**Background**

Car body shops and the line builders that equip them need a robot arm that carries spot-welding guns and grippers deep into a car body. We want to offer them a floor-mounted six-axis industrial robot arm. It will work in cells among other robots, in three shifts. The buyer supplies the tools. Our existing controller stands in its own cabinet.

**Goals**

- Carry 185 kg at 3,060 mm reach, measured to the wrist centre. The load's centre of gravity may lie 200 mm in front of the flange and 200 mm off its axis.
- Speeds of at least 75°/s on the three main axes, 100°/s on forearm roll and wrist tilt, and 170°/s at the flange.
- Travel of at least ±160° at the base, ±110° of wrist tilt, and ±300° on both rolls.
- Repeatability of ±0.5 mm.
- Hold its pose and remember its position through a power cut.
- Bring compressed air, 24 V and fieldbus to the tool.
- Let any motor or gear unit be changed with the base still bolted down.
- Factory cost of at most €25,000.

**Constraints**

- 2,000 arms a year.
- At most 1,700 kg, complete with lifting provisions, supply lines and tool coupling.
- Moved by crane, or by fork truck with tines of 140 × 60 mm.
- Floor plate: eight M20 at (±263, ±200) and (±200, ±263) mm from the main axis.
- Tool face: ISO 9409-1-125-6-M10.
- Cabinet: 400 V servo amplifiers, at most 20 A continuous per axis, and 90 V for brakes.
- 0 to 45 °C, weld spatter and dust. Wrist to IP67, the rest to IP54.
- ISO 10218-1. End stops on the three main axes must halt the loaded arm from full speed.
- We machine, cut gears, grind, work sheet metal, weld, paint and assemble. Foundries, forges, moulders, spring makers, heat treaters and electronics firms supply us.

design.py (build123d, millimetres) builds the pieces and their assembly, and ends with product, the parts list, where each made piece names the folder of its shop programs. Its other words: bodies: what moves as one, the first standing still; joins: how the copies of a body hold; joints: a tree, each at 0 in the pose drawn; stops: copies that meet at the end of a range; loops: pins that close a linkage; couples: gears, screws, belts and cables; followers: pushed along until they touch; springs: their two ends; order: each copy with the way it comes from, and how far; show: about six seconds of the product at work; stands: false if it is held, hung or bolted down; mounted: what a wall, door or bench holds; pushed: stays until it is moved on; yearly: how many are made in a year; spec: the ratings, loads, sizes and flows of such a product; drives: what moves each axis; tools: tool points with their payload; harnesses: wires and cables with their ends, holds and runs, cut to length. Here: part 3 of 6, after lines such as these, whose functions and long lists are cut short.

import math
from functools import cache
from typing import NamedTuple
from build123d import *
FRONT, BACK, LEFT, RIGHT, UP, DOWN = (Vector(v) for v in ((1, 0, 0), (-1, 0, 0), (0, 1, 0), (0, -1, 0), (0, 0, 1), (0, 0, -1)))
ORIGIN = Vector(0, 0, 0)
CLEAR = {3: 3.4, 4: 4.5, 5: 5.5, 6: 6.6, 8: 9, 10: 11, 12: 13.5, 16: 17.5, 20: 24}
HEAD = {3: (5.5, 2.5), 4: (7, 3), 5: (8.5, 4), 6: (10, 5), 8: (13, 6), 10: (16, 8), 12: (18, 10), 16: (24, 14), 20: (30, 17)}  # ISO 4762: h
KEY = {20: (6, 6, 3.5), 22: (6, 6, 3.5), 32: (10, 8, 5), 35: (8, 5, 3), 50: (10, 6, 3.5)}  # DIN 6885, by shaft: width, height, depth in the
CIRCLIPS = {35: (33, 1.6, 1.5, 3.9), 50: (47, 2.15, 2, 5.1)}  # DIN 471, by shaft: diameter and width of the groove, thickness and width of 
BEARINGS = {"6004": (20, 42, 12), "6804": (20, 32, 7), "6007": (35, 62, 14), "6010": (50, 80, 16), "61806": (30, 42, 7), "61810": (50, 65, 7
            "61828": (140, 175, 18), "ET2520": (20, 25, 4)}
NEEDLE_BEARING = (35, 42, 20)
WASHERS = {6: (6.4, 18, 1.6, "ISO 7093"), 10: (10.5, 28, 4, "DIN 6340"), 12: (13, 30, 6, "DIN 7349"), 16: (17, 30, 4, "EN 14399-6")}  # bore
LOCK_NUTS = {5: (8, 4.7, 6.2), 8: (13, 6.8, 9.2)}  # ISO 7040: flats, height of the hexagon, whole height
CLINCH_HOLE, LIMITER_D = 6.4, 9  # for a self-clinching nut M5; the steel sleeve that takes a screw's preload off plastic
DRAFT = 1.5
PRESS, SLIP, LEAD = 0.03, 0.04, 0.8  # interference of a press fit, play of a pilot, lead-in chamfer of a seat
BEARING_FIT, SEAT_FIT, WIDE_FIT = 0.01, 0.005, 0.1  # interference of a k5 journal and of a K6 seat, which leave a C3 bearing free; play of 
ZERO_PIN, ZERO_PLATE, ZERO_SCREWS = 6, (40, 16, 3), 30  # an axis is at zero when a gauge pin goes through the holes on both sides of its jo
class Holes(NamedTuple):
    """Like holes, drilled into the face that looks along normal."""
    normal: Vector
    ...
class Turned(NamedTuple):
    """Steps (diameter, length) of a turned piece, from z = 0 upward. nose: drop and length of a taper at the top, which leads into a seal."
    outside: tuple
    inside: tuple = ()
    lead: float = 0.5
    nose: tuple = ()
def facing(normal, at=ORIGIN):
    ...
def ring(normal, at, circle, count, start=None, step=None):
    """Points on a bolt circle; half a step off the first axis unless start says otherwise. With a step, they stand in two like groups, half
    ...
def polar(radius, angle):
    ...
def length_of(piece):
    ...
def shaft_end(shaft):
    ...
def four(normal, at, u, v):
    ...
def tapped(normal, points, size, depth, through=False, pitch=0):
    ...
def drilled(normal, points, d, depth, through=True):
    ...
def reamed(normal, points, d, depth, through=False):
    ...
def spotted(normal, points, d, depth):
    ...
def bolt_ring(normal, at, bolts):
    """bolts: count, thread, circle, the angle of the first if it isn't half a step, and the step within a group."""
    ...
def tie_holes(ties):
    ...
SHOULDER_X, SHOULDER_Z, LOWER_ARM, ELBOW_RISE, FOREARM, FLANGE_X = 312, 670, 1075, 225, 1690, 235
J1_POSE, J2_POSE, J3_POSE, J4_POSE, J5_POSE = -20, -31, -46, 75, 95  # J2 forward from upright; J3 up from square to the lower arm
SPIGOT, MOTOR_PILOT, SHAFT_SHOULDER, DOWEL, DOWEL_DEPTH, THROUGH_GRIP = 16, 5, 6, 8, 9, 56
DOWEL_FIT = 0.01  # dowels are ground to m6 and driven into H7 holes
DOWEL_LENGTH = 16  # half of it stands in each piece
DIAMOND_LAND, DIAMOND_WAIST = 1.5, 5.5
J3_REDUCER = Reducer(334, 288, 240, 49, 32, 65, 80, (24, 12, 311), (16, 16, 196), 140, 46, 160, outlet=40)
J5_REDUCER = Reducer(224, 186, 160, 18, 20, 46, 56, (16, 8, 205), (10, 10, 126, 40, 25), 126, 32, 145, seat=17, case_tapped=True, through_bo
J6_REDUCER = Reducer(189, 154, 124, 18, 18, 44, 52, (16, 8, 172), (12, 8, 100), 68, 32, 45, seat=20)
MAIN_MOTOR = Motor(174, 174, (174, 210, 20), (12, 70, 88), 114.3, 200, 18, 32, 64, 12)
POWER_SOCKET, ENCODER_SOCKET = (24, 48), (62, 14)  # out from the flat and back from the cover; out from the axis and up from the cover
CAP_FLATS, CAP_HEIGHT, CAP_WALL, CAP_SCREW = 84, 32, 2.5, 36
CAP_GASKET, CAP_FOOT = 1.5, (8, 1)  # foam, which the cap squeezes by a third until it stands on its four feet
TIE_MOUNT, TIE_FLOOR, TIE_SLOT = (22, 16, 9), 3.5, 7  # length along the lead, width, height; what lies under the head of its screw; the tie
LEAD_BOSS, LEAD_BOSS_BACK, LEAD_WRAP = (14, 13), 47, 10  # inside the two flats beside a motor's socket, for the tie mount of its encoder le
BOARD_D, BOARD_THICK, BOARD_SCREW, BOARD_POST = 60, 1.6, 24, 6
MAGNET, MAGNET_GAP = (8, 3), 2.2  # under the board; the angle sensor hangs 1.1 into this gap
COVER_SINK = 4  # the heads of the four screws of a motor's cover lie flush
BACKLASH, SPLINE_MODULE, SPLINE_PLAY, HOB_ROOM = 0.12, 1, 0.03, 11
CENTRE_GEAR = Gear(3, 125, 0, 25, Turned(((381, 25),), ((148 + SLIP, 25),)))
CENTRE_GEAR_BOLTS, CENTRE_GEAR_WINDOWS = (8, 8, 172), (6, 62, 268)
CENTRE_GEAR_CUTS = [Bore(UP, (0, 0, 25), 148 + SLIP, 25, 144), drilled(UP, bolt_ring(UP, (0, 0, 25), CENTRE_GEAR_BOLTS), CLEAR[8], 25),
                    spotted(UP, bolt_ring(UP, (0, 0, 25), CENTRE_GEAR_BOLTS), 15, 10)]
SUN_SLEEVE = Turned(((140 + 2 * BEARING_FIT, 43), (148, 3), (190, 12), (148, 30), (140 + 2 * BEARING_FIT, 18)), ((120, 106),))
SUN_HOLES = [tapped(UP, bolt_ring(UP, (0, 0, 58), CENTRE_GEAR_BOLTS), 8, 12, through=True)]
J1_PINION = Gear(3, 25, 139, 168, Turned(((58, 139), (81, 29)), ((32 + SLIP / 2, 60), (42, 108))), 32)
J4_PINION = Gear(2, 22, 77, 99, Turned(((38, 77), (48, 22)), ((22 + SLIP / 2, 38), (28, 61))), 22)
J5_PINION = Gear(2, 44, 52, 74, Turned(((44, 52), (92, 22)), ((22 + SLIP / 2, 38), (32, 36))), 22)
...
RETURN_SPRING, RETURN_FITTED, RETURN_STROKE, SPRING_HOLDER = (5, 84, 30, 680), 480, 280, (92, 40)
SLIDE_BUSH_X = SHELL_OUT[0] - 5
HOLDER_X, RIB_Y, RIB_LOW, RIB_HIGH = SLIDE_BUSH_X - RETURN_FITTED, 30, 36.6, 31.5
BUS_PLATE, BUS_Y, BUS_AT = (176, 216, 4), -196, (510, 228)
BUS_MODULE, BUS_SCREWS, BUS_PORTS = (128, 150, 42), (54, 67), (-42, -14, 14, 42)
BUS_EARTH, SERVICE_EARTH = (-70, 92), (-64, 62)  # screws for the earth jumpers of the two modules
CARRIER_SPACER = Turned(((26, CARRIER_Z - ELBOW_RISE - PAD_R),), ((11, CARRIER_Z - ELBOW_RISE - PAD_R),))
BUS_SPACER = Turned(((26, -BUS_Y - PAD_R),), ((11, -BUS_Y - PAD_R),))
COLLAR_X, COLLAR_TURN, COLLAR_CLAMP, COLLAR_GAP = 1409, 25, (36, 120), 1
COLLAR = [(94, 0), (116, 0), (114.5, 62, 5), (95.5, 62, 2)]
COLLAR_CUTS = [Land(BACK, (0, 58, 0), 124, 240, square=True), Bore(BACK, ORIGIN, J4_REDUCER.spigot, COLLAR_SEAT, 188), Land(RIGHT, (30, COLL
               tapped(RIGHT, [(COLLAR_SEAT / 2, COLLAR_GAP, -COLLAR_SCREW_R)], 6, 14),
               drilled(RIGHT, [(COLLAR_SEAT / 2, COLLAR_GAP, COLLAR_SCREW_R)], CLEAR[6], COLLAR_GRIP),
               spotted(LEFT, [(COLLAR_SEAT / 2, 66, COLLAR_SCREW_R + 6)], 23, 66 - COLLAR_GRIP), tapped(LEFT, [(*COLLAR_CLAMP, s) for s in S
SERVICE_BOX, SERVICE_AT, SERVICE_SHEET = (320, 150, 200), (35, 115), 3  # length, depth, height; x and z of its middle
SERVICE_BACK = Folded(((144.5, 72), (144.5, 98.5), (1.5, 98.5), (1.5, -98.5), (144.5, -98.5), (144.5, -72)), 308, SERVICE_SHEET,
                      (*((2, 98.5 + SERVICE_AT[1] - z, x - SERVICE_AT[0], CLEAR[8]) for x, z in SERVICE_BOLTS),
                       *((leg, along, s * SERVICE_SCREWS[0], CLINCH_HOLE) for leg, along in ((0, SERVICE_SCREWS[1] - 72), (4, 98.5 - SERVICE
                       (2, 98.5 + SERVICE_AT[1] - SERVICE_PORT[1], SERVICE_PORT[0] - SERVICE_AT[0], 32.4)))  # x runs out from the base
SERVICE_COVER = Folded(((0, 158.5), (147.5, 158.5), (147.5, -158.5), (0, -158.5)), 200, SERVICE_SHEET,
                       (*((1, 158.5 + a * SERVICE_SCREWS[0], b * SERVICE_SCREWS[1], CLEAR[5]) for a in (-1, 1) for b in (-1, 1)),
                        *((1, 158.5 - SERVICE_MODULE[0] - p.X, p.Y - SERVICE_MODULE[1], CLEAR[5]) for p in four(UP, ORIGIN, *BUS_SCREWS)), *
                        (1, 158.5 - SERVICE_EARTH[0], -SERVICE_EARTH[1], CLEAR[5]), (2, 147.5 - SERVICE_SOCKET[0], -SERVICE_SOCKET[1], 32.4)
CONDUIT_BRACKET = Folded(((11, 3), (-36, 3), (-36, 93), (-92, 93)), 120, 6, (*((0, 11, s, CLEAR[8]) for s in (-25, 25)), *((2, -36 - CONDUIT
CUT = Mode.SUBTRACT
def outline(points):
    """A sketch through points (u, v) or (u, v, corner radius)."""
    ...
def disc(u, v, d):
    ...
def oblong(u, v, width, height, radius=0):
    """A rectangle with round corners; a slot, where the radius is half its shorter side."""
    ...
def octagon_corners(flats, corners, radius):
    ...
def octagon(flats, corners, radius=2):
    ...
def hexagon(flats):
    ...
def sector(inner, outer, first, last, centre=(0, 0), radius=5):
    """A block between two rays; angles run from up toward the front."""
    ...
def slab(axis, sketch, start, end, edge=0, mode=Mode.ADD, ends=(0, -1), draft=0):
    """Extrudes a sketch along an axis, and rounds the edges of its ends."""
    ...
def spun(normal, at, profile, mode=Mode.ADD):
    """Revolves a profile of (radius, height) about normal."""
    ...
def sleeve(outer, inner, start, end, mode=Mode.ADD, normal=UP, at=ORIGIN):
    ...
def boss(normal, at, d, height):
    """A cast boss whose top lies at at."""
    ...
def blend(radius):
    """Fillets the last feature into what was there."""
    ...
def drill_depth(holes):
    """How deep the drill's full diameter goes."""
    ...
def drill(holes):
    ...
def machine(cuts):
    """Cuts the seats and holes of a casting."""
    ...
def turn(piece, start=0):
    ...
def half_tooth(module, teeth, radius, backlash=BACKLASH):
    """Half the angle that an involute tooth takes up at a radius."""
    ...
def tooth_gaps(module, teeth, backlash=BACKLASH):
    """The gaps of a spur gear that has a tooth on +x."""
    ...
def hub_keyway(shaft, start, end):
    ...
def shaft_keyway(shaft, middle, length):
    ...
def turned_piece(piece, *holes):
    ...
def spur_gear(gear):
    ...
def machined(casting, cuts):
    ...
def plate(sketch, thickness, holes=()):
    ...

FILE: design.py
@cache
def elbow_housing_casting():
    with BuildPart() as elbow:
        # the cradle under the J3 motor
        slab("y", outline(CRADLE_SIDE), -CASE_HALF, CASE_HALF, 6)
        slab("z", outline(CRADLE_PLAN), -200, 200, mode=Mode.INTERSECT)
        slab("y", outline(CRADLE_ROOM), -150, ELBOW_WEB_Y[0], mode=CUT)
        slab("x", outline(CRADLE_POCKET), 182, 300, mode=CUT)
        spun(LEFT, ORIGIN, ELBOW_BARREL)
        slab("y", oblong(0, 0, 214, 162, 16), J3_MOTOR_Y, 104)
        blend(12)
        # the gear case of the wrist drives
        slab("x", outline(GEAR_CASE), CASE_REAR + 4, 186, 3, ends=(-1,))
        slab("x", outline(GEAR_CASE_FRONT), 180, 284, 10, ends=(-1,))
        slab("x", oblong(0, 298, 272, 132, 12), CASE_REAR, CASE_REAR + 6)
        slab("x", oblong(J6_MOTOR_AT.Y, 172, 132, 150, 12), CASE_REAR, CASE_REAR + 6)
        sleeve(250, 0, -20, 0, normal=FRONT, at=FOREARM_AXIS)
        blend(4)
        slab("y", outline(ELBOW_WEB), *ELBOW_WEB_Y, 6)
        for x, y in CARRIER_BOSSES:
            boss(UP, (x, y, CARRIER_Z), 30, 22)
            blend(5)
        slab("x", oblong(ELBOW_CLAMP[1] - 20, ELBOW_CLAMP[2], 74, 90, 8), ELBOW_CLAMP[0], ELBOW_CLAMP[0] + 19, 3, ends=(-1,))
        for first in (J3_STOPS[0] - ELBOW_LUG, J3_STOPS[1]):
            slab("y", sector(*ELBOW_LUG_R, first, first + ELBOW_LUG), 156, 206, 3)
            slab("y", sector(130, 212, first + 0.5, first + ELBOW_LUG - 0.5, radius=12), 114, 200, 10, ends=(0,))
        slab("y", oblong(0, 12 - J3_ZERO_R, ZERO_PLATE[0] + 8, 48, 4), ELBOW_ZERO[1].Y, ELBOW_ZERO[1].Y + ELBOW_TAB)
        sleeve(2 * ELBOW_LUG_R[0] + 2, 0, 161, 210, CUT, LEFT)
        sleeve(J3_REDUCER.flange + 1, 0, 161, J3_CASE_Y, normal=LEFT)
        spun(LEFT, ORIGIN, ELBOW_ROOM, CUT)
        slab("x", outline(GEAR_CASE_ROOM), *GEAR_CASE_WALLS, 3, CUT)
        for at in (J4_MOTOR_AT, J5_MOTOR_AT, J6_MOTOR_AT):
            sleeve(100, 0, 0, 26, CUT, FRONT, at)
        sleeve(170, 0, -30, 0, CUT, FRONT, FOREARM_AXIS)
    return elbow.part


def make_elbow_housing():
    return machined(elbow_housing_casting(), ELBOW_CUTS)


@cache
def forearm_casting():
    with BuildPart() as forearm:
        spun(FRONT, ORIGIN, FOREARM_OUTSIDE)
        for x in CARRIER_PADS:
            boss(UP, (x, 0, PAD_R), 32, 24)
            blend(6)
        for x in BUS_PADS:
            boss(RIGHT, (x, -PAD_R, 0), 32, 22)
            blend(6)
        boss(UP, (TUBE_LUG, 0, 88), 30, 16)
        blend(6)
        spun(FRONT, ORIGIN, FOREARM_ROOM, CUT)
    return forearm.part


def make_forearm():
    return machined(forearm_casting(), FOREARM_CUTS)


@cache
def wrist_body_casting():
    with BuildPart() as wrist:
        loft([Plane.YZ.offset(x) * oblong(0, 0, *section) for x, *section in NECK_ROWS])
        spun(FRONT, ORIGIN, NECK_FLANGE)
        spun(LEFT, ORIGIN, WRIST_BARREL)
        blend(5)
        slab("z", oblong(*GAUGE_PAD_AT[:2], *GAUGE_PAD), 46, GAUGE_PAD_AT[2])
        sleeve(116, 0, WRIST_SIDE, 100, CUT, LEFT)
        sleeve(100, 0, WRIST_NOSE, 100, CUT, FRONT)
        sleeve(104, 0, 20, WRIST_NOSE, normal=FRONT)
        spun(LEFT, ORIGIN, BARREL_ROOM, CUT)
        sleeve(104, 82, 45, WRIST_NOSE, normal=FRONT)
        sleeve(84, 58, -66, NECK_BEARING_X, normal=FRONT)
        spun(FRONT, ORIGIN, NECK_ROOM, CUT)
    return wrist.part


def make_wrist_body():
    return machined(wrist_body_casting(), WRIST_CUTS)


@cache
def tilt_housing_casting():
    saddle_back = J5_CASE_Y + TILT_SADDLE[0]
    with BuildPart() as tilt:
        slab("y", oblong(CROSS_X / 2, 0, CROSS_X + 2 * TILT_CHEEK_R, 2 * TILT_CHEEK_R, TILT_CHEEK_R), *CHEEK_Y, 6, ends=(0,))
        slab("y", outline([(-56, -60, 52), (156, -40, 8), (156, 40, 8), (-56, 60, 52)]), 66, CHEEK_Y[0] + 2, 4, ends=(0,))
        sleeve(104, 0, 60, 70, normal=LEFT)
        spun(FRONT, ORIGIN, [(0, BELL_REAR), (BELL_R, BELL_REAR, 8), (BELL_R, J6_CASE_X), (0, J6_CASE_X)])
        blend(6)
        slab("y", oblong(CROSS_X + 1, 0, 2 * BEVEL_BOX_R + 2, 2 * BEVEL_BOX_R, BEVEL_BOX_R - 1), -39, 70, 6)
        blend(4)
        with BuildPart():
            loft([Plane.XZ.offset(-y) * outline(section) for y, section in ((saddle_back, TILT_SADDLE_OUTLINE), (TILT_FOOT_Y, TILT_FOOT))], ruled=True)
            fillet(edges().group_by(Axis.Y)[-1], 6)
            slab("y", outline(TILT_SADDLE_OUTLINE), J5_CASE_Y, saddle_back)
            sleeve(TILT_SADDLE[1], 0, J5_CASE_Y, 0, CUT, LEFT)
        blend(10)
        sleeve(146, 0, 144, J6_CASE_X, CUT, FRONT)
        slab("y", oblong(CROSS_X + 24, 0, 112, 64, 31), -32, 53, mode=CUT)
        for x, d in ((0, 78), (CROSS_X, 36)):
            slab("y", disc(x, 0, 2 * GEAR_POCKET_R - 6), GEAR_Y - 3, CHEEK_Y[1], mode=CUT)
            slab("y", disc(x, 0, d), 50, GEAR_Y, mode=CUT)
    return tilt.part


def make_tilt_housing():
    return machined(tilt_housing_casting(), TILT_CUTS)


@cache
def tilt_cover_casting():
    with BuildPart() as cover:
        spun(RIGHT, (0, J5_CASE_Y, 0), TILT_COVER_DISH)
        slab("y", outline(TILT_COVER_LUG), J5_CASE_Y, J5_CASE_Y - 21, 3, ends=(0,), draft=DRAFT)
        spun(RIGHT, (0, J5_CASE_Y, 0), [(0, 0), (86, 0), (85, 22, 2), (0, 23)], CUT)
    return cover.part


def make_tilt_cover():
    return machined(tilt_cover_casting(), TILT_COVER_CUTS)


@cache
def gear_cover_casting():
    with BuildPart() as cover:
        for radius, height, edge in ((TILT_CHEEK_R, 12, 3), (54, GEAR_COVER + 2, 7)):
            slab("y", oblong(CROSS_X / 2, 0, CROSS_X + 2 * radius, 2 * radius, radius), CHEEK_Y[1], CHEEK_Y[1] + height, edge, ends=(-1,), draft=DRAFT)
    return cover.part


def make_gear_cover():
    return machined(gear_cover_casting(), GEAR_COVER_CUTS)


# ================================================================ gears, shafts and turned pieces


def make_centre_gear():
    top = (0, 0, CENTRE_GEAR.end)
    with BuildPart() as gear:
        sleeve(CENTRE_GEAR.blank.outside[0][0], 0, 0, CENTRE_GEAR.end)
        machine(CENTRE_GEAR_CUTS)
        drill(drilled(UP, ring(UP, top, CENTRE_GEAR_WINDOWS[2], CENTRE_GEAR_WINDOWS[0]), CENTRE_GEAR_WINDOWS[1], CENTRE_GEAR.end))
        slab("z", tooth_gaps(CENTRE_GEAR.module, CENTRE_GEAR.teeth), 0, CENTRE_GEAR.end, mode=CUT)
    return gear.part


def make_j1_pinion():
    return spur_gear(J1_PINION)


def make_j4_pinion():
    return spur_gear(J4_PINION)


def make_j5_pinion():
    return spur_gear(J5_PINION)


def make_j6_pinion():
    return spur_gear(J6_PINION)


def make_j4_wheel():
    return spur_gear(J4_WHEEL)


def make_j5_wheel():
    return spur_gear(J5_WHEEL)


def make_j6_wheel():
    return spur_gear(J6_WHEEL)


def make_wrist_gear():
    return spur_gear(WRIST_GEAR)


def drive_shaft(shaft):
    with BuildPart() as part:
        turn(shaft.steps, shaft.start)
        for middle, length in shaft.keys:
            shaft_keyway(shaft.size, middle, length)
        if shaft.spline:
            slab("z", tooth_gaps(SPLINE_MODULE, shaft.spline[0], SPLINE_PLAY), shaft_end(shaft) - shaft.spline[1], shaft_end(shaft), mode=CUT)
        if shaft.spigot:
            d, length = shaft.spigot
            turn(Turned(((d, length + 2),), tuple((bore, length + 2) for bore, _ in shaft.steps.inside), SPIGOT_LEAD), shaft_end(shaft) - 2)
        machine(shaft.holes)
        machine([spotted(cut.normal, cut.points, cut.d, drill_depth(cut)) for cut in shaft.holes if cut.kind == "ream"])  # the socket is reamed to its bottom
    return part.part


def make_j4_shaft():
    return drive_shaft(J4_SHAFT)


def make_j5_shaft():
    return drive_shaft(J5_SHAFT)


def make_j6_shaft():
    return drive_shaft(J6_SHAFT)


def make_j4_shaft_end():
    return drive_shaft(J4_SHAFT_END)


def make_j5_shaft_end():
    return drive_shaft(J5_SHAFT_END)


def make_j6_shaft_end():
    return drive_shaft(J6_SHAFT_END)


def make_cross_shaft():
    with BuildPart() as shaft:
        turn(CROSS_SHAFT)
        for middle, length in CROSS_KEYS:
            shaft_keyway(20, middle, length)
    return shaft.part


def make_main_washer():
    return turned_piece(MAIN_WASHER)


def make_wrist_washer():
    return turned_piece(WRIST_WASHER)


def make_cable_pipe():
    return turned_piece(PIPE, *PIPE_HOLES)


def make_front_plate():
    return turned_piece(FRONT_PLATE, *FRONT_PLATE_HOLES)


def make_rod_bush():
    return turned_piece(ROD_BUSH, *ROD_BUSH_HOLES)


def make_spring_disc():
    return turned_piece(SPRING_DISC)


def make_balancer_rod():
    return turned_piece(ROD)


def make_trunnion_pin():
    return turned_piece(TRUNNION_PIN, *TRUNNION_PIN_HOLES, *TRUNNION_GREASE_WAY)


def make_dog_pin():
    return turned_piece(DOG_PIN, *DOG_PIN_HOLES)


def make_rod_pin():
    return turned_piece(ROD_PIN, *ROD_PIN_HOLES, *ROD_PIN_GREASE_WAY)


def make_tool_flange():
    return turned_piece(TOOL_FLANGE, *TOOL_FLANGE_HOLES, *TOOL_FLANGE_RIM_HOLES)


def make_insulating_disc():
    return turned_piece(INSULATOR, *INSULATOR_HOLES)


def make_carrier_spacer():
    return turned_piece(CARRIER_SPACER)


def make_bus_spacer():
    return turned_piece(BUS_SPACER)


def coil_spring(spring, fitted):
    with BuildPart() as coil:
        sleeve(spring[1], spring[1] - 2 * spring[0], 0, fitted)
    return coil.part


def make_outer_spring():
    return coil_spring(OUTER_SPRING, SPRING_FITTED)


def make_middle_spring():
    return coil_spring(MIDDLE_SPRING, SPRING_FITTED - 2 * SPRING_STEP)


def make_inner_spring():
    return coil_spring(INNER_SPRING, SPRING_FITTED - 4 * SPRING_STEP)


def make_return_spring():
    return coil_spring(RETURN_SPRING, RETURN_FITTED)


@cache
def wrist_collar_casting():
    with BuildPart() as collar:
        spun(FRONT, ORIGIN, COLLAR)
        slab("y", oblong(COLLAR_CLAMP[0], 0, 44, 124, 8), 96, COLLAR_CLAMP[1], 3, ends=(-1,), draft=DRAFT)
        slab("y", oblong(0, 0, 300, 300), -150, COLLAR_GAP, mode=CUT)
    return collar.part


def make_wrist_collar():
    return machined(wrist_collar_casting(), COLLAR_CUTS)


# ================================================================ plate, tube and sheet pieces


def make_can_cover():
    return plate(disc(0, 0, CAN_COVER[0]), CAN_COVER[1], [(p.X, p.Y, CLEAR[6]) for p in bolt_ring(UP, ORIGIN, COVER_BOLTS)])


def make_fork_pocket():
    length, width, height = FORK
    with BuildPart() as tube:
        slab("x", oblong(0, 0, width, height, 2 * FORK_WALL), -length / 2, length / 2)
        slab("x", oblong(0, 0, width - 2 * FORK_WALL, height - 2 * FORK_WALL, FORK_WALL), -length / 2, length / 2, mode=CUT)
        machine(FORK_HOLES + FORK_HANGING_HOLES)
        for x in (-FORK_PAD_X, FORK_PAD_X):
            slab("y", oblong(x, FORK_PAD_Z - FORK_Z, *FORK_SLOT, FORK_SLOT[1] / 2), -width / 2, FORK_WALL - width / 2, mode=CUT)
    return tube.part


def make_brace_foot():
    return plate(oblong(0, 0, *BRACE_FOOT[:2], 8), BRACE_FOOT[2], [(0, 0, 10)])


def make_brace_tube():
    side, wall, length = BRACE_TUBE
    with BuildPart() as tube:
        slab("z", oblong(0, 0, side, side, 2 * wall), 0, length)
        slab("z", oblong(0, 0, side - 2 * wall, side - 2 * wall, wall), 0, length, mode=CUT)
    return tube.part


def make_brace_gusset():
    return plate(outline(BRACE_GUSSET), BRACE_FOOT[2])


def make_brace_rib():
    return plate(outline(BRACE_RIB), BRACE_FOOT[2])


def make_zero_plate():
    (u, v), notch = (size / 2 for size in ZERO_PLATE[:2]), 1.5
    edge = outline([(-u, -v, 2), (u, -v, 2), (u, v, 2), (notch, v), (0, v - notch, 0.5), (-notch, v), (-u, v, 2)])
    return plate(edge, ZERO_PLATE[2], [(0, 0, ZERO_PIN + 1), *((side * ZERO_SCREWS / 2, 0, CLEAR[4]) for side in (-1, 1))])


def make_brace_head():
    return plate(outline(BRACE_HEAD), BRACE_FOOT[2], BRACE_HOLES)

def housing_carrier_blank():
    feet = [(x, y, CLEAR[10]) for x, y in CARRIER_BOSSES + [(x, 0) for x in CARRIER_PADS]]
    return plate(outline(CARRIER), CARRIER_THICK, feet + [(CARRIER_CLAMP[0] + s, CARRIER_CLAMP[1], CLEAR[8]) for s in SADDLE_SCREWS])


def make_housing_carrier():
    return machined(housing_carrier_blank(), CARRIER_HOLES)


def make_base_floor():
    return plate(disc(0, 0, BASE_FLOOR[0]), BASE_FLOOR[1], [(p.X, p.Y, CLEAR[5]) for p in bolt_ring(UP, ORIGIN, FLOOR_BOLTS)] + [(x, -y, CLINCH_HOLE) for _, (x, y, _), *_ in FLOOR_TIES.values()])


def make_cable_guard():
    return plate(oblong(0, 0, *GUARD[:2], 6), GUARD[2], [(*GUARD_EARTH, CLEAR[8]), *((*at, CLEAR[6]) for at in GUARD_SCREWS)])


def make_bus_plate():
    feet = [(x - BUS_AT[0], ELBOW_RISE - BUS_AT[1], CLEAR[10]) for x in BUS_PADS]
    return plate(oblong(0, 0, *BUS_PLATE[:2], 6), BUS_PLATE[2], feet + [(*BUS_EARTH, CLEAR[5])] + [(p.X, p.Y, CLEAR[5]) for p in four(UP, ORIGIN, *BUS_SCREWS)])


def bend_radius(piece):
    return piece.thickness * (1.5 if piece.thickness > 4 else 1)


def folded(piece, cuts=()):
    """Bends a strip along its middle line; all bends are square."""
    corners, half = [Vector(x, 0, z) for x, z in piece.line], piece.thickness / 2
    ways = [(b - a).normalized() for a, b in zip(corners, corners[1:])]
    normals = [way.cross(LEFT) for way in ways]
    sides = []
    for side in (1, -1):
        ends = [corner + normal * (side * half) for corner, normal in ((corners[0], normals[0]), (corners[-1], normals[-1]))]
        bends = [(corner + (m + n) * (side * half), bend_radius(piece) + piece.thickness * (side * m.dot(way) < 0))
                 for corner, m, n, way in zip(corners[1:], normals, normals[1:], ways[1:])]
        sides += [(ends[0].X, ends[0].Z), *((p.X, p.Z, radius) for p, radius in bends), (ends[1].X, ends[1].Z)][::side]
    with BuildPart() as sheet:
        slab("y", outline(sides), -piece.width / 2, piece.width / 2)
        for leg, along, y, d in piece.holes:
            sleeve(d, 0, -half, half, CUT, normals[leg], corners[leg] + ways[leg] * along + LEFT * y)
        machine(cuts)
    return sheet.part


def make_service_box():
    return folded(SERVICE_BACK)


def make_service_cover():
    return folded(SERVICE_COVER)


def make_trunk_bracket():
    return folded(TRUNK_BRACKET, TRUNK_BRACKET_HOLES)


def make_conduit_bracket():
    return folded(CONDUIT_BRACKET)


# ================================================================ moulded pieces


def drafted(sketch, start, end, draft=DRAFT):
    slab("z", sketch, start, end, draft=draft)


@cache
def encoder_cap_body(wall=0):
    """The outside of the cap, or with a wall the room inside it."""
    with BuildPart() as cap:
        drafted(octagon(CAP_FLATS - 2 * wall, CAP_FLATS - 2 * wall, 6 - wall), 0, CAP_HEIGHT - wall, draft=3)
        fillet(cap.edges().group_by(Axis.Z)[-1], 4 - wall)
    return cap.part


def make_encoder_cap():
    with BuildPart() as cap:
        add(encoder_cap_body())
        drafted(oblong(0, 0, CAP_FLATS + 2, CAP_FLATS + 2, 7), 0, 3)
        add(encoder_cap_body(CAP_WALL), mode=CUT)
        for p in four(UP, ORIGIN, CAP_SCREW, CAP_SCREW):
            sleeve(CAP_FOOT[0], 0, -CAP_FOOT[1], 0, at=p)
        drill(drilled(UP, four(UP, (0, 0, 3), CAP_SCREW, CAP_SCREW), CLEAR[4], 3 + CAP_FOOT[1]))
    return cap.part


CAP_GASKET_EDGES = [octagon_corners(CAP_FLATS + 2, CAP_FLATS + 9, 2), octagon_corners(CAP_FLATS - 2 * CAP_WALL, CAP_FLATS - 2 * CAP_WALL, 3)]


def make_cap_gasket():
    with BuildPart() as gasket:
        slab("z", outline(CAP_GASKET_EDGES[0]), 0, CAP_GASKET)
        slab("z", outline(CAP_GASKET_EDGES[1]), 0, CAP_GASKET, mode=CUT)
    return gasket.part


@cache
def shell_body(depth, wall=0):
    """One half of the conduit housing, standing on its parting face; with a wall, the room inside it."""
    with BuildPart() as shell:
        plan = Face(outline(SHELL_PLAN).wire().offset_2d(-wall)) if wall else outline(SHELL_PLAN)
        drafted(plan, 0, depth - wall, draft=3)
        fillet(shell.edges().group_by(Axis.Z)[-1], SHELL_EDGE - wall)
    return shell.part


def shell_room(depth):
    """The room inside one half, less the ribs that guide the return spring; their higher ends stop its holder."""
    rear, front = HOLDER_X - SPRING_HOLDER[1], HOLDER_X + RETURN_STROKE
    with BuildPart() as room:
        add(shell_body(depth, SHELL_WALL))
        if depth == SHELL_HIGH:
            x, y, length, width, corner = LID_PAD
            slab("z", oblong(x, y, length - 2 * SHELL_WALL, width - 2 * SHELL_WALL, corner - SHELL_WALL), 40, depth + LID_PAD_RISE - SHELL_WALL, draft=3)
        for side in (-1, 1):
            for start, end, top, thick in ((rear - 40, rear, RIB_HIGH, 2.4), (rear - 5, front + 5, RIB_LOW, 2.2), (front, SLIDE_BUSH_X - 125, RIB_HIGH, 2.4)):
                slab("z", oblong((start + end) / 2, SHELL_OUT[1] + side * RIB_Y, end - start, thick), top, depth, mode=CUT, draft=-0.75)
        for (x, y), radius, start in SHELL_COLLARS:
            spun(FRONT, (x, y, 0), [(0, start + 2), (radius - SHELL_WALL, start + 4), (radius - SHELL_WALL, 1), (SHELL_MOUTH, 1.6), (SHELL_MOUTH, 14), (0, 16)])
    return room.part


def latch_seats():
    return [Pos(x, y) * Rot(0, 0, angle) for x, y, angle in SHELL_LATCHES]


def shell_half(depth):
    with BuildPart() as shell:
        add(shell_body(depth))
        drafted(Face(outline(SHELL_PLAN).wire().offset_2d(4)), 0, SHELL_WALL)
        for place in latch_seats():
            drafted(place * oblong(0, 0, 2 * SHELL_EAR, LATCH[0] + 8, 3), 0, SHELL_WALL)
        for (x, y), radius, start in SHELL_COLLARS:
            spun(FRONT, (x, y, 0), [(0, start - 2), (radius, start), (radius, 5, 3), (0, 6.6)])
        for x in (-26, -10):
            spun(FRONT, (SHELL_OUT[0] + x, SHELL_OUT[1], 0), [(0, -3), (63, -1.2), (63, 1.2), (0, 3)])
        if depth == SHELL_HIGH:
            slab("z", oblong(*LID_PAD), 40, depth + LID_PAD_RISE, 4, ends=(-1,), draft=3)
        slab("z", oblong(0, 0, 2000, 600), -70, 0, mode=CUT)
        add(shell_room(depth), mode=CUT)
    return shell.part


def make_housing_lid():
    return shell_half(SHELL_HIGH)


def make_housing_tray():
    with BuildPart() as tray:
        add(shell_half(SHELL_LOW).mirror(Plane.XY))
        drill(drilled(DOWN, [(x, y, -SHELL_LOW) for x, y in SHELL_SCREWS], LIMITER_D + 2, SHELL_WALL))  # the tray grows more than its carrier
        drill(drilled(DOWN, [(x, y, -SHELL_LOW) for x, y in CARRIER_BOSSES], 20, SHELL_WALL))
    return tray.part


# ================================================================ bought pieces


def plain_ring(outer, inner, start, end):
    with BuildPart() as part:
        sleeve(outer, inner, start, end)
    return part.part


def cap_screw(size, length):
    head, key = HEAD[size]
    with BuildPart() as screw:
        spun(UP, ORIGIN, [(0, -length), (size / 2, -length), (size / 2, 0), (head / 2, 0), (head / 2, 0.9 * size), (head / 2 - 0.1 * size, size), (0, size)])
        slab("z", hexagon(key), 0.45 * size, size, mode=CUT)
    return screw.part


def stud(size, end, length):
    with BuildPart() as part:
        turn(Turned(((size, end + length),), lead=LEAD), -end)
    return part.part


def dowel_pin(d, length):
    return turned_piece(Turned(((d + DOWEL_FIT, length),), lead=LEAD))


def diamond_pin():
    """A round shank from z = 0, and above it a head whose lands look along y."""
    half, head = DOWEL_LENGTH / 2, DOWEL - SLIP / 2
    with BuildPart() as pin:
        turn(Turned(((DOWEL + DOWEL_FIT, half), (head, half)), lead=LEAD))
        for side in (-1, 1):
            relief = [(DIAMOND_LAND / 2, head / 2), (DIAMOND_WAIST / 2, 0), (DIAMOND_LAND / 2, -head / 2), (head, -head / 2), (head, head / 2)]
            slab("z", outline([(side * u, v) for u, v in relief]), half, DOWEL_LENGTH, mode=CUT)
    return pin.part


def parallel_key(shaft, length):
    """It lies in its keyway, on +x of a shaft along z."""
    width, height, depth = KEY[shaft]
    with BuildPart() as key:
        slab("x", oblong(0, 0, width, length, width / 2), shaft / 2 - depth, shaft / 2 - depth + height)
    return key.part


def bearing_ring(number, outer):
    """The outer ring with the cage or seals, or the inner ring with its row of balls."""
    bore, outside, width = BEARINGS[number]
    split, ball = bore + 0.32 * (outside - bore), 0.14 * (outside - bore)
    with BuildPart() as race:
        sleeve(*((outside, split + 0.1) if outer else (split, bore)), 0, width)
        with Locations((0, 0, width / 2)):
            Torus((bore + outside) / 4, ball + 0.05 * outer, mode=CUT if outer else Mode.ADD)
    return race.part


def o_ring(bore, cord):
    with BuildPart() as seal:
        Torus((bore + cord) / 2, cord / 2)
    return seal.part


def lip_seal(shaft, outside, width):
    """The lip presses on the shaft, and the open side faces the grease at +z."""
    r, wall, back = shaft / 2 - 0.2, (outside - shaft) / 8, min(2, width / 4)
    with BuildPart() as seal:
        spun(UP, ORIGIN, [(r + 0.8, 0), (outside / 2, 0), (outside / 2, width), (outside / 2 - wall, width), (outside / 2 - wall, back), (r + wall + 0.8, back),
                          (r + wall + 0.8, width - 1), (r, width - 1), (r, width - 2.5)])
    return seal.part


def pipe_guard():
    inner, outer = PIPE.inside[0][0] / 2, PIPE.outside[-1][0] / 2
    with BuildPart() as guard:
        spun(UP, ORIGIN, [(inner - 2.5, -PIPE_GUARD), (outer + 2.5, -PIPE_GUARD), (outer + 2.5, 3, 4), (inner - 2.5, 3, 4)])
        sleeve(2 * outer - 0.4, 2 * inner + 0.4, -PIPE_GUARD, 0, CUT)
    return guard.part


def pipe_bush():
    (collar, thick, neck), r = PIPE_BUSH, PIPE.inside[0][0] / 2 + 0.2
    with BuildPart() as bush:
        spun(UP, ORIGIN, [(r - 3, neck), (r - 3, -thick, 8), (collar / 2, -thick, 3), (collar / 2, 0), (r, 0), (r, neck)])
    return bush.part


def circlip(shaft):
    groove, _, thick, width = CIRCLIPS[shaft]
    with BuildPart() as clip:
        sleeve(groove + 2 * width, groove, 0, thick)
        slab("z", oblong(groove / 2, 0, groove / 2, 3), 0, thick, mode=CUT)
    return clip.part


def needle_bearing():
    bore, outside, width = NEEDLE_BEARING
    return plain_ring(outside, bore + 0.02, 0, width)


def flanged_bush(length):
    return turned_piece(Turned(((53, 2), (44, length - 2)), ((40.02, length),), 0))


def grease_nipple():
    with BuildPart() as nipple:
        spun(UP, ORIGIN, [(0, -5.5), (5, -5.5), (5, 3), (2.4, 5), (2.4, 6.5), (3.25, 8.3), (2.2, 10.5), (0, 10.5)])
        slab("z", hexagon(11), 0, 3)
    return nipple.part


def screw_plug(size=10, length=7):
    with BuildPart() as plug:
        sleeve(size, 0, -length, 0)
        sleeve(size + 4, 0, 0, 3)
        slab("z", hexagon(size / 2), -2, 3, mode=CUT)
    return plug.part


def eye_bolt():
    with BuildPart() as bolt:
        spun(UP, ORIGIN, [(0, -30), (10, -30), (10, 0), (20, 0), (20, 5), (12, 14), (0, 14)])
        with Locations((0, 0, 37)):
            Torus(28, 8, rotation=(90, 0, 0))
    return bolt.part


def nut(size, flats, height):
    return plate(hexagon(flats), height, [(0, 0, size)])


def lock_nut(size):
    flats, height, whole = LOCK_NUTS[size]
    with BuildPart() as part:
        add(nut(size, flats, height))
        spun(UP, ORIGIN, [(size / 2, height), (0.47 * flats, height), (0.4 * flats, whole), (size / 2, whole)])
    return part.part


def clinch_nut():
    with BuildPart() as part:
        sleeve(CLINCH_HOLE, 5, -0.9, 0)
        sleeve(8.7, 5, 0, 2)
    return part.part


def flat_washer(size):
    bore, outside, thick, _ = WASHERS[size]
    return plain_ring(outside, bore, 0, thick)


def stop_buffer():
    with BuildPart() as buffer:
        spun(UP, ORIGIN, [(0, -15), (5, -15), (5, 0), (BUFFER[0] / 2, 0), (BUFFER[0] / 2, BUFFER[1], 3), (0, BUFFER[1])])
    return buffer.part


def reducer_case_holes(reducer):
    size = reducer.case_bolts[1]
    points = bolt_ring(DOWN, ORIGIN, reducer.case_bolts)
    return [tapped(DOWN, points, size, reducer.thick, True) if reducer.case_tapped else drilled(DOWN, points, CLEAR[size], reducer.thick)]


def reducer_carrier_holes(reducer):
    size, face = reducer.output_bolts[1], (0, 0, reducer.length)
    dowel = reamed(UP, ring(UP, face, reducer.dowel_circle, 1, 0), DOWEL + SLIP, DOWEL_DEPTH)
    if not reducer.through_bolted:
        return [dowel, tapped(UP, bolt_ring(UP, face, reducer.output_bolts), size, 2 * size)]
    return [dowel, drilled(UP, bolt_ring(UP, face, reducer.output_bolts), CLEAR[size], THROUGH_GRIP),
            spotted(DOWN, bolt_ring(DOWN, (0, 0, -reducer.rear), reducer.output_bolts), HEAD[size][0] + 1, reducer.rear + reducer.length - THROUGH_GRIP)]


def main_bearing_size(reducer):
    """Bore, outside and width of the two angular contact bearings in a reducer."""
    return reducer.output - 8, (reducer.output + reducer.spigot) / 2 - 4, round(reducer.spigot / 18)


def reducer_case(reducer):
    r, (_, seat, width) = reducer.spigot / 2, main_bearing_size(reducer)
    rear, nose, pins = -reducer.rear, reducer.nose, reducer.output / 2 + 0.2
    with BuildPart() as case:
        spun(UP, ORIGIN, [(r - 6, rear), (r - 6, -SPIGOT), (r - 1, -SPIGOT), (r, 1 - SPIGOT), (r, -10), (r - 2.4, -10), (r - 2.4, -6), (r, -6), (r, 0),
                          (reducer.flange / 2, 0), (reducer.flange / 2, reducer.thick), (r, reducer.thick), (r, nose - 1), (r - 1, nose), (seat / 2, nose),
                          (seat / 2, nose - width - 2), (pins, nose - width - 2), (pins, rear + width + 2), (seat / 2, rear + width + 2), (seat / 2, rear)])
        machine(reducer_case_holes(reducer))
    return case.part


def reducer_bearing(reducer):
    bore, outside, width = main_bearing_size(reducer)
    return plain_ring(outside, bore + 0.1, 0, width)


def reducer_carrier(reducer, recess=None, seats=()):
    """The carrier, with its cranks and lobed discs drawn as one. seats: diameter, from and to, for the bearings of the input gear."""
    r, seat, width = reducer.output / 2, main_bearing_size(reducer)[0] / 2, main_bearing_size(reducer)[2]
    rear, nose = 2 - reducer.rear, reducer.nose
    with BuildPart() as carrier:
        spun(UP, ORIGIN, [(reducer.bore / 2, rear), (seat, rear), (seat, rear + width + 0.1), (r, rear + width + 0.1), (r, nose - width - 2.1), (seat, nose - width - 2.1),
                          (seat, nose - 1.9), (r, nose - 1.9), (r, reducer.length - 1), (r - 1, reducer.length), (reducer.bore / 2, reducer.length)])
        if recess:
            sleeve(recess[0], 0, rear, rear + recess[1], CUT)
            sleeve(recess[0] - 16, 0, rear, rear + recess[1] + 2, CUT)
        for d, start, end in seats:
            sleeve(d, 0, start, end, CUT)
        sleeve(reducer.face_seal + 7, reducer.face_seal - 1, reducer.length - 2.4, reducer.length, CUT)
        if reducer.outlet:
            level = nose - width - 8
            sleeve(8, 0, level - 4, reducer.length, CUT, at=BACK * reducer.outlet)
            sleeve(6, 0, reducer.outlet, r, CUT, BACK, UP * level)
        machine(reducer_carrier_holes(reducer))
    return carrier.part


def j5_carrier():
    """The input gear's front bearing is fixed, and its rear one floats."""
    return reducer_carrier(J5_REDUCER, seats=((42 - SEAT_FIT, J5_REDUCER.length - 12, J5_REDUCER.length), (42 + SLIP / 2, -J5_REDUCER.rear, -2.5)))


def j6_carrier():
    return reducer_carrier(J6_REDUCER, (92, 24), ((32 + SLIP / 2, J6_REDUCER.length - 12, J6_REDUCER.length),))


def j5_end_plate():
    """It closes the rear of the case; the grease passes through its holes."""
    with BuildPart() as end:
        sleeve(main_bearing_size(J5_REDUCER)[1], 0, -J5_REDUCER.rear, 1.9 - J5_REDUCER.rear)
        drill(drilled(DOWN, ring(DOWN, (0, 0, -J5_REDUCER.rear), 80, 4), 24, 2))
    return end.part


def j6_end_plate():
    """It closes the rear of the case and carries the fixed bearing of the input; the grease passes through its holes."""
    r, rear = main_bearing_size(J6_REDUCER)[1] / 2, -J6_REDUCER.rear
    with BuildPart() as end:
        spun(UP, ORIGIN, [(30, rear), (r, rear), (r, rear + 1.9), (33, rear + 1.9), (33, 1), (19, 1), (19, -1), (21 - SEAT_FIT / 2, -1), (21 - SEAT_FIT / 2, -11), (30, -11)])
        drill(drilled(DOWN, ring(DOWN, (0, 0, rear), 80, 4), 12, 2))
    return end.part


def sun_sleeve():
    return turned_piece(SUN_SLEEVE, *SUN_HOLES)


def main_input_gear(length):
    """It slides onto the shaft of a main motor."""
    with BuildPart() as gear:
        turn(Turned(((54, 24), (44, length - 24)), ((32 + SLIP / 2, 60), (CLEAR[12], 15), (20, length - 75))))
        hub_keyway(32, 0, 60)
    return gear.part


def j4_input_sleeve():
    with BuildPart() as gear:
        turn(Turned(((58, 6), (62, 46)), ((50 - BEARING_FIT, 52),)))
        hub_keyway(50, 0, 52)
    return gear.part


def wrist_input_gear(steps):
    with BuildPart() as gear:
        turn(steps)
        shaft_keyway(20, INPUT_KEY, 18)
    return gear.part


def spline_bore(teeth, length, start):
    """The hole in a hub that slides onto a spline; its teeth are chamfered where the shaft comes in."""
    major, minor, end = SPLINE_MODULE * (teeth + 2.4), SPLINE_MODULE * (teeth - 1), start + length
    with BuildPart() as hole:
        sleeve(major, 0, 0, end)
        slab("z", tooth_gaps(SPLINE_MODULE, teeth, 0), 0, end, mode=CUT)
        spun(UP, ORIGIN, [(0, 0), (minor / 2, 0), (minor / 2, end - 3), (major / 2 + 0.2, end), (0, end)])
    return hole.part


def mitre_gear(size, hub, inside, spline=()):
    """A mitre gear along z, with the apex of its pitch cone at the origin and a tooth on +x."""
    (teeth, face), root2 = size, math.sqrt(2)
    r = MITRE_MODULE * teeth / 2
    cone = r * root2  # also the pitch radius of the spur gear that has the same tooth
    toe, tip, root = 1 - face / cone, MITRE_MODULE / root2, 1.6 * MITRE_MODULE / root2

    def gap(scale):
        points = []
        for side in (1, -1):
            for rise in (-1.25, -0.6, 0, 0.5, 1.2)[::side]:
                half = 180 / teeth - root2 * half_tooth(MITRE_MODULE, teeth * root2, cone + rise * MITRE_MODULE)
                out = rise * MITRE_MODULE / root2
                across = (r + out) * math.tan(math.radians(half))
                points.append(Vector(r + out, side * across, r - out) * scale)
        return Wire.make_polygon(points)

    with BuildPart() as gear:
        front = toe * (r + root)
        spun(UP, ORIGIN, [(0, front), (toe * (r - root), front), (toe * (r + tip), toe * (r - tip)), (r + tip, r - tip), (r - root, r + root), (hub[0][0], r + root), *hub, (0, hub[-1][1])])
        with PolarLocations(0, teeth, 180 / teeth):
            add(Solid.make_loft([gap(toe - 0.05), gap(1.05)], True), mode=CUT)
        for d, start, end in inside:
            sleeve(d, 0, start, end, CUT)
        mouth, back = inside[-1][0] / 2, hub[-1][1]
        spun(UP, ORIGIN, [(0, back - LEAD), (mouth, back - LEAD), (mouth + LEAD, back), (0, back)], CUT)
        if spline:
            add(spline_bore(*spline), mode=CUT)
        else:
            hub_keyway(20, 0, back)
    return gear.part


def motor_bore(motor):
    return motor.flats - 22


def cover_screws(motor, z):
    """In four corners of the octagon; on the small cover they keep clear of the socket."""
    return ring(UP, UP * z, motor.flats - 6, 4, *((22.5, 90) if motor == MAIN_MOTOR else (67.5, 45)))


def lead_bosses(motor):
    return [(out, out * (motor.corners / 2) + UP * (motor.length - LEAD_BOSS_BACK), UP, LEAD_WRAP) for out in (Vector(*polar(1, angle)) for angle in (135, 225))]


def motor_housing_holes(motor):
    return [tapped(UP, cover_screws(motor, motor.length), 4, 8), *tie_holes(lead_bosses(motor))]


def motor_housing(motor, turned=False):
    """The sockets stand on -x; turned puts the flange's long side that way."""
    width, height, thick = motor.flange
    size, u, v = motor.bolts
    x, z = -motor.flats / 2 - POWER_SOCKET[0], motor.length - POWER_SOCKET[1]
    with BuildPart() as housing:
        slab("z", oblong(0, 0, *((height, width) if turned else (width, height)), 12), 0, thick)
        slab("z", octagon(motor.flats - 2, motor.corners - 2), thick, motor.length - 60)
        slab("z", octagon(motor.flats, motor.corners), motor.length - 60, motor.length)
        spun(UP, ORIGIN, [(0, -MOTOR_PILOT), (motor.pilot / 2 - 1, -MOTOR_PILOT), (motor.pilot / 2, 1 - MOTOR_PILOT), (motor.pilot / 2, 0), (0, 0)])
        slab("x", oblong(0, z + 24, 34, 34, 4), x - 14, 2 - motor.flats / 2, 3, ends=(0,))
        sleeve(26, 0, z, z + 20, at=(x, 0, 0))
        sleeve(motor_bore(motor), 0, 22, motor.length, CUT)
        for normal, at, *_ in lead_bosses(motor):
            boss(normal, at, *LEAD_BOSS)
        sleeve(motor.shaft + 8.2, 0, -MOTOR_PILOT, 22, CUT)
        sleeve(2 * motor.shaft + 16, 0, 6, 22, CUT)
        sleeve(motor.pilot + 12.2, motor.pilot + 5, 0, 2, CUT)
        drill(drilled(UP, four(UP, (0, 0, thick), *((v, u) if turned else (u, v))), CLEAR[size], thick))
        machine(motor_housing_holes(motor))
    return housing.part


def motor_stator(motor):
    r, bore, end = motor_bore(motor) / 2, motor.flats / 4 + 0.6, motor.length - 62
    with BuildPart() as stator:
        spun(UP, ORIGIN, [(bore + 4, 25, 5), (r - 5, 25, 5), (r - 5, 42), (r, 42), (r, end - 17), (r - 5, end - 17), (r - 5, end, 5), (bore + 4, end, 5),
                          (bore + 4, end - 17), (bore, end - 17), (bore, 42), (bore + 4, 42)])
    return stator.part


def motor_brake(motor):
    with BuildPart() as brake:
        sleeve(motor_bore(motor) - 12, motor.shaft + 9, motor.length - 46, motor.length)
        sleeve(2 * motor.shaft + 16, 0, motor.length - 16, motor.length, CUT)
    return brake.part


def motor_bearing(motor):
    return plain_ring(2 * motor.shaft + 16, motor.shaft + 8.06, 0, 16)


def motor_rotor_holes(motor):
    return [tapped(DOWN, [(0, 0, -motor.shaft_length)], motor.centre_screw, 2.5 * motor.centre_screw)]  # DIN 332 DS


def motor_rotor(motor):
    """Shaft with its key, magnets and brake disc. Its tail is a cup of non-magnetic steel for the encoder's magnet."""
    r, journal, magnets, lining, end = motor.shaft / 2, motor.shaft / 2 + 4, motor.flats / 4, motor_bore(motor) / 2 - 12, motor.length
    width, height, depth = KEY[motor.shaft]
    tip = end + motor.cover + BOARD_POST - MAGNET_GAP
    with BuildPart() as rotor:
        spun(UP, ORIGIN, [(0, -motor.shaft_length), (r - 1, -motor.shaft_length), (r, 1 - motor.shaft_length), (r, -SHAFT_SHOULDER), (journal, -SHAFT_SHOULDER),
                          (journal, 22.1), (journal + 4, 22.1), (journal + 4, 42), (magnets, 42), (magnets, end - 79), (journal, end - 79), (journal, end - 53), (lining, end - 53),
                          (lining, end - 46.2), (journal, end - 46.2), (journal, end - 1), (5, end - 1), (5, tip), (0, tip)])
        slab("x", oblong(0, -(motor.shaft_length + SHAFT_SHOULDER) / 2, width, motor.shaft_length - 14, width / 2), r - depth, r - depth + height)
        sleeve(MAGNET[0] + SLIP, 0, tip - MAGNET[1], tip, CUT)
        machine(motor_rotor_holes(motor))
    return rotor.part


def motor_cover_holes(motor):
    return [tapped(UP, four(UP, (0, 0, motor.cover), CAP_SCREW, CAP_SCREW), 4, 8, True),
            tapped(UP, [(0, y, motor.cover + BOARD_POST) for y in (-BOARD_SCREW, BOARD_SCREW)], 3, 8, True)]


def motor_cover(motor):
    out, up = ENCODER_SOCKET
    with BuildPart() as cover:
        slab("z", octagon(motor.flats, motor.corners, 4), 0, motor.cover, 2, ends=(-1,))
        slab("z", oblong(9 - out, 0, 16, 52, 3), motor.cover, motor.cover + 2 * up, 2, ends=(-1,))
        sleeve(14, 0, out - 2, out, normal=BACK, at=(0, 0, motor.cover + up))
        for y in (-BOARD_SCREW, BOARD_SCREW):
            sleeve(7, 0, motor.cover, motor.cover + BOARD_POST, at=(0, y, 0))
        sleeve(10.4, 0, 0, motor.cover, CUT)
        machine([spotted(UP, cover_screws(motor, motor.cover), 7.5, COVER_SINK), drilled(UP, cover_screws(motor, motor.cover), CLEAR[4], motor.cover)])
        machine(motor_cover_holes(motor))
    return cover.part


def clamp_half(clamp, bore, screw):
    """One half of a split clamp, on its parting face; the bore runs along y."""
    length, width, height, screws = clamp
    with BuildPart() as half:
        slab("y", outline([(-length / 2, 0), (length / 2, 0), (length / 2, height, 3), (-length / 2, height, 3)]), -width / 2, width / 2)
        slab("y", disc(0, 0, bore), -width, width, mode=CUT)
        drill(drilled(UP, [(s, 0, height) for s in (-screws, screws)], CLEAR[screw], height))
    return half.part


def clamp_plate():
    return plate(oblong(0, 0, HARNESS_CLAMP[0] - 4, HARNESS_CLAMP[1], 3), CLAMP_PLATE, [(s, 0, CLEAR[6]) for s in CLAMP_SCREWS])


def tie_mount():
    """The lead lies along x, and the tie goes through the slot beside the screw."""
    length, width, height = TIE_MOUNT
    with BuildPart() as mount:
        slab("z", oblong(0, 0, length, width, 2), 0, height)
        machine([spotted(UP, [UP * height], 9, height - TIE_FLOOR), drilled(UP, [UP * height], CLEAR[5], height)])
        for x in (-TIE_SLOT, TIE_SLOT):
            slab("y", oblong(x, 5.5, 3.8, 2), -width, width, mode=CUT)
    return mount.part


def wear_ring():
    outer, width = WEAR_RING
    with BuildPart() as protector:
        spun(UP, ORIGIN, [(CONDUIT_D / 2, -width / 2), (outer / 2, -width / 2, 9), (outer / 2, width / 2, 9), (CONDUIT_D / 2, width / 2)])
        sleeve(outer + 1, outer - 3, -5, 5, CUT)
    return protector.part


def spun_piece(profile):
    with BuildPart() as piece:
        spun(UP, ORIGIN, profile)
    return piece.part


def housing_latch():
    """It closes over the ears of tray and lid; x runs out from their wall."""
    width, foot, top = LATCH
    with BuildPart() as latch:
        slab("y", outline([(1, foot), (SHELL_EAR + 4, foot + 6, 4), (SHELL_EAR + 4, 12, 4), (6, top, 2), (1, top, 2)]), -width / 2, width / 2)
        slab("y", oblong(0, 0, 2 * SHELL_EAR, 2 * SHELL_WALL), -width, width, mode=CUT)
    return latch.part


def conduit_clamp_cap(bore=CONDUIT_D):
    length, width, height, screws = CONDUIT_CLAMP
    with BuildPart() as cap:
        slab("y", disc(0, 0, 2 * height - 2), -width / 2, width / 2, 3)
        slab("z", oblong(0, 0, length, 2 * width), -height, 0, mode=CUT)
        slab("z", oblong(0, 0, length, 22, 8), 0, 14)
        slab("y", disc(0, 0, bore), -width, width, mode=CUT)
        drill(drilled(UP, [(s, 0, 14) for s in (-screws, screws)], CLEAR[8], 14))
    return cap.part

def panel_socket(coding):
    with BuildPart() as socket:
        slab("z", oblong(0, 0, 44, 114, 4), 0, 4)
        slab("z", oblong(0, 0, 42, 94, 5), 4, 28)
        slab("z", oblong(0, 0, 34, 82, 3), -14, 0)
        for y in (-30, 30):
            slab("z", oblong(0, y, 54, 14, 3), 14, 28)
        for x, y in CODING_PINS[coding]:
            sleeve(4, 0, 28, 40, at=(x, y, 0))
        drill(drilled(UP, four(UP, (0, 0, 4), *SOCKET_SCREWS), CLEAR[4], 4))
    return socket.part


def plug_hood(coding):
    with BuildPart() as hood:
        slab("x", outline([(-47, 0), (47, 0), (47, 34, 6), (26, 74, 6), (-26, 74, 6), (-47, 34, 6)]), -21, 21)
        slab("z", hexagon(36), 74, 86)
        spun(UP, ORIGIN, [(0, 86), (17, 86), (16, 104, 4), (0, 104)])
        for x, y in CODING_PINS[coding]:
            sleeve(4.4, 0, 0, 13, CUT, at=(x, y, 0))
    return hood.part


def battery_case():
    with BuildPart() as case:
        slab("z", oblong(0, 0, 114, 106, 10), 0, BATTERY_FLANGE)
        slab("z", oblong(0, 0, 82, 82, 6), -60, 0)
        for p in four(UP, ORIGIN, CELL_STEP, CELL_STEP):
            sleeve(34.4, 0, BATTERY_FLANGE - CELL_LENGTH, BATTERY_FLANGE, CUT, at=p)
        corners = four(UP, UP * BATTERY_FLANGE, *BATTERY_SCREWS)
        machine([spotted(UP, corners, 8, BATTERY_SINK), drilled(UP, corners, CLEAR[4], BATTERY_FLANGE), *BATTERY_LID_HOLES])
    return case.part


def battery_lid():
    with BuildPart() as lid:
        slab("z", oblong(0, 0, 114, 106, 10), 0, BATTERY_LID, 3, ends=(-1,))
        drill(drilled(UP, [(p.X, p.Y, BATTERY_LID) for p in BATTERY_LID_HOLES[0].points], CLEAR[4], BATTERY_LID))
    return lid.part


def bus_module():
    width, height, depth = BUS_MODULE
    with BuildPart() as module:
        slab("z", oblong(0, 0, width, height, 5), 0, 5)
        slab("z", oblong(0, 0, width, height - 34, 5), 5, depth, 3, ends=(-1,))
        slab("z", oblong(-14, 8, 70, 64, 4), depth, depth + 5, 2, ends=(-1,))
        for x, y in [(42, y) for y in (-36, -12, 12, 36)] + [(x, -40) for x in (-44, -18, 8)]:
            sleeve(14, 0, depth, depth + 8, at=(x, y, 0))
        for y in BUS_PORTS:
            sleeve(18, 0, width / 2, width / 2 + 6, normal=BACK, at=(0, y, 24))
        drill(drilled(UP, four(UP, (0, 0, 5), *BUS_SCREWS), CLEAR[5], 5))
    return module.part


def bulkhead(thread, flats, length, bore=0):
    """A feed-through; the wall lies below z = 0."""
    with BuildPart() as fitting:
        spun(UP, ORIGIN, [(0, -18), (thread / 2, -18), (thread / 2, 0), (flats / 2 - 2, 0), (flats / 2 - 2, length, 2), (0, length)])
        slab("z", hexagon(flats), 0, 8)
        if bore:
            sleeve(bore, 0, -18, length, CUT)
    return fitting.part


def spare_inlet():
    with BuildPart() as inlet:
        sleeve(32, 0, -18, 0)
        slab("z", oblong(0, 0, 84, 56, 5), 0, 5)
        slab("z", oblong(0, 0, 64, 46, 6), 5, 62, 4, ends=(-1,))
        slab("z", oblong(0, 0, 68, 50, 7), 30, 36)
        slab("x", disc(0, 20, 18), -38, 38, 2)
    return inlet.part


def lashing_strap():
    width, height, (band, thick) = FORK[1] / 2, FORK[2] / 2, STRAP
    top, foot = height + BRACE_FOOT[2], BRACE_FOOT[1] / 2

    def loop(out):
        half = [(width + out, -height - out, 2 * FORK_WALL + out), (width + out, height + out, 2 * FORK_WALL + out), (foot + 2, top + out)]
        return outline(half + [(-u, *rest) for u, *rest in half[::-1]])

    with BuildPart() as strap:
        slab("x", loop(thick), -band / 2, band / 2)
        slab("x", loop(0), -band, band, mode=CUT)
    return strap.part


def strap_buckle():
    with BuildPart() as buckle:
        slab("x", oblong(-30, FORK[2] / 2 + BRACE_FOOT[2] + STRAP[1] + 6, 48, 12, 3), -STRAP[0] / 2 - 4, STRAP[0] / 2 + 4)
    return buckle.part


def tool_changer():
    d, height = CHANGER
    with BuildPart() as changer:
        spun(UP, ORIGIN, [(0, -5), (39.9, -5), (39.9, 0), (d / 2, 0, 3), (d / 2, height, 3), (44, height), (44, height + 26, 8), (0, height + 26)])
        for x, y, width, depth in CHANGER_MODULES:
            slab("z", oblong(x, y, width, depth, 8), 22, height + 6, 4)
        slab("y", oblong(0, CHANGER_CLAMP[2], HARNESS_CLAMP[1], HARNESS_CLAMP[0], 6), CHANGER_CLAMP[1], CHANGER_CLAMP[1] + 16)
        for y in (-88, 88):
            spun(UP, (y / 2, y * math.sqrt(3) / 2, height), [(0, 0), (9, 0), (9, 16), (5, 30), (0, 30)])
        points = ring(UP, (0, 0, height), TOOL_BOLTS[2], TOOL_BOLTS[0])
        machine([*CHANGER_HOLES, spotted(UP, points, 30, height - 18), drilled(UP, points, CLEAR[12], height), reamed(DOWN, [(*CHANGER_DOWEL_AT, 0)], TOOL_DOWEL, 10)])
    return changer.part


def make_encoder_board():
    return plate(disc(0, 0, BOARD_D), BOARD_THICK, [(0, y, 3.2) for y in (-BOARD_SCREW, BOARD_SCREW)])


# ================================================================ where the links stand

TURRET = Location()
BASE = Rot(0, 0, -J1_POSE)
ARM = Pos(SHOULDER_X, 0, SHOULDER_Z) * Rot(0, J2_POSE, 0)
ELBOW = ARM * Pos(0, 0, LOWER_ARM) * Rot(0, -J3_POSE, 0)
TUBE = ELBOW * Pos(0, 0, ELBOW_RISE)
WRIST = TUBE * Pos(FOREARM, 0, 0) * Rot(J4_POSE, 0, 0)
TILT = WRIST * Rot(0, -J5_POSE, 0)
TOOL_FACE = TILT * facing(FRONT, FRONT * FLANGE_X).location
TOOL = TOOL_FACE * Pos(0, 0, INSULATOR.outside[1][1])
CAN = Pos(TRUNNION_X, CAN_Y, SHOULDER_Z) * Rot(0, -math.degrees(math.atan2(ROD_LINE.Z, ROD_LINE.X)), 0)
EYE = CAN * Pos(ROD_LINE.length, 0, 0)
BOX = BASE * Pos(BASE_REAR, 0, BOX_MIDDLE)
TRUNK = BOX * Pos(TRUNK_AT) * Rot(180, 0, 0)
SERVICE = BASE * Pos(SERVICE_AT[0], SERVICE_PAD_Y, SERVICE_AT[1]) * Rot(0, 0, -90)
SERVICE_FRONT = SERVICE * Rot(-90, 0, 0)
SHELL = ELBOW * Pos(0, 0, SHELL_Z)
COLLAR_HALVES = [TUBE * Pos(COLLAR_X, 0, 0) * Rot(COLLAR_TURN + a, 0, 0) for a in (0, 180)]
PROTECTOR = ELBOW * Pos(WEAR_RING_AT) * Rot(0, 0, WEAR_RING_SLOPE[0]) * Rot(0, 90 + WEAR_RING_SLOPE[1], 0)
FLIP = Rot(180, 0, 0)


def seat(frame, normal, at=ORIGIN):
    return frame * facing(normal, at).location


def point(frame, at=ORIGIN):
    return (frame * Pos(at)).position


def way(frame, direction=UP):
    return point(frame, direction) - point(frame)


def lift(place, z):
    return place * Pos(0, 0, z)


def meshed(frame, teeth, mate, mate_teeth, contact):
    """Turns a gear about its axis until it meshes with its mate at the point of contact."""
    own, other = (math.degrees(math.atan2(p.Y, p.X)) for p in (point(place.inverse(), contact) for place in (frame, mate)))
    sense = -1 if way(frame).dot(way(mate)) < -0.5 else 1
    return frame * Rot(0, 0, own + 180 / teeth + sense * other * mate_teeth / teeth)


# ================================================================ parts list

PIECES, PLACES, BODIES, JOINS = {}, {}, {"base": []}, []
YELLOW, GREY, BLACK, RED = "#ffc800 paint", "#4a4e5a paint", "#1b1b22 paint", "#e0182d plastic"
GEAR_STEEL, SHAFT_STEEL, MILD_STEEL = "case-hardening steel 16MnCr5", "alloy steel 42CrMo4", "mild steel S235"


def threads_of(cuts):
    return [{"male": False, "d": cut.d, "pitch": cut.pitch, "from": p, "to": p - cut.normal * cut.depth}
            for cut in cuts if isinstance(cut, Holes) and cut.kind == "tap" for p in cut.points]


def thread(d, pitch, start, end, male=True):
    return {"male": male, "d": d, "pitch": pitch, "from": [0, 0, start], "to": [0, 0, end]}


def made(name, material, finish, cuts=(), threads=()):
    PIECES[name] = {"folder": name.lower().replace(" ", "_"), "material": material, "finish": finish}
    if listed := threads_of(cuts) + list(threads):
        PIECES[name]["threads"] = listed


def bought(name, title, finish, grams=None, material="steel", cuts=(), threads=()):
    PIECES[name] = {"bought": title, "material": material, "finish": finish, **({"grams": grams} if grams else {})}
    if listed := threads_of(cuts) + list(threads):
        PIECES[name]["threads"] = listed


made("Base", "cast iron", GREY, BASE_CUTS)
made("Connector box", "cast iron", GREY, BOX_CUTS)
made("Stop dog", "ductile iron", BLACK)
made("Dog pin", SHAFT_STEEL, "blackened steel", DOG_PIN_HOLES)
made("Trunk bracket", MILD_STEEL, BLACK, TRUNK_BRACKET_HOLES)
made("Cable pipe", "steel C45", "steel")
made("Turret", "ductile iron", YELLOW, TURRET_CUTS)
made("Lower arm", "ductile iron", YELLOW, ARM_CUTS)
made("Balancer can", "cast iron", YELLOW, CAN_CUTS)
made("Can cover", MILD_STEEL, YELLOW)
made("Front plate", "steel C45", YELLOW)
made("Rod bush", "phosphor bronze", "bronze", ROD_BUSH_HOLES)
made("Spring disc", "steel C45", "blackened steel")
made("Balancer rod", SHAFT_STEEL, "chrome", threads=[thread(36, 2, 0, ROD.outside[0][1]), thread(36, 2, length_of(ROD) - ROD.outside[-1][1], length_of(ROD))])
made("Rod eye", "ductile iron", YELLOW, EYE_CUTS)
for spring_name in (*SPRINGS, "Return spring"):
    made(spring_name, "spring steel", "blackened steel")
made("Trunnion pin", SHAFT_STEEL, "blackened steel", TRUNNION_PIN_HOLES)
made("Rod pin", SHAFT_STEEL, "blackened steel", ROD_PIN_HOLES)
made("Elbow housing", "ductile iron", YELLOW, ELBOW_CUTS)
made("Forearm", "aluminium A356", YELLOW, FOREARM_CUTS)
made("Wrist body", "ductile iron", YELLOW, WRIST_CUTS)
made("Tilt housing", "ductile iron", YELLOW, TILT_CUTS)
made("Tilt cover", "ductile iron", YELLOW, TILT_COVER_CUTS)
made("Gear cover", "aluminium A356", YELLOW, GEAR_COVER_CUTS)
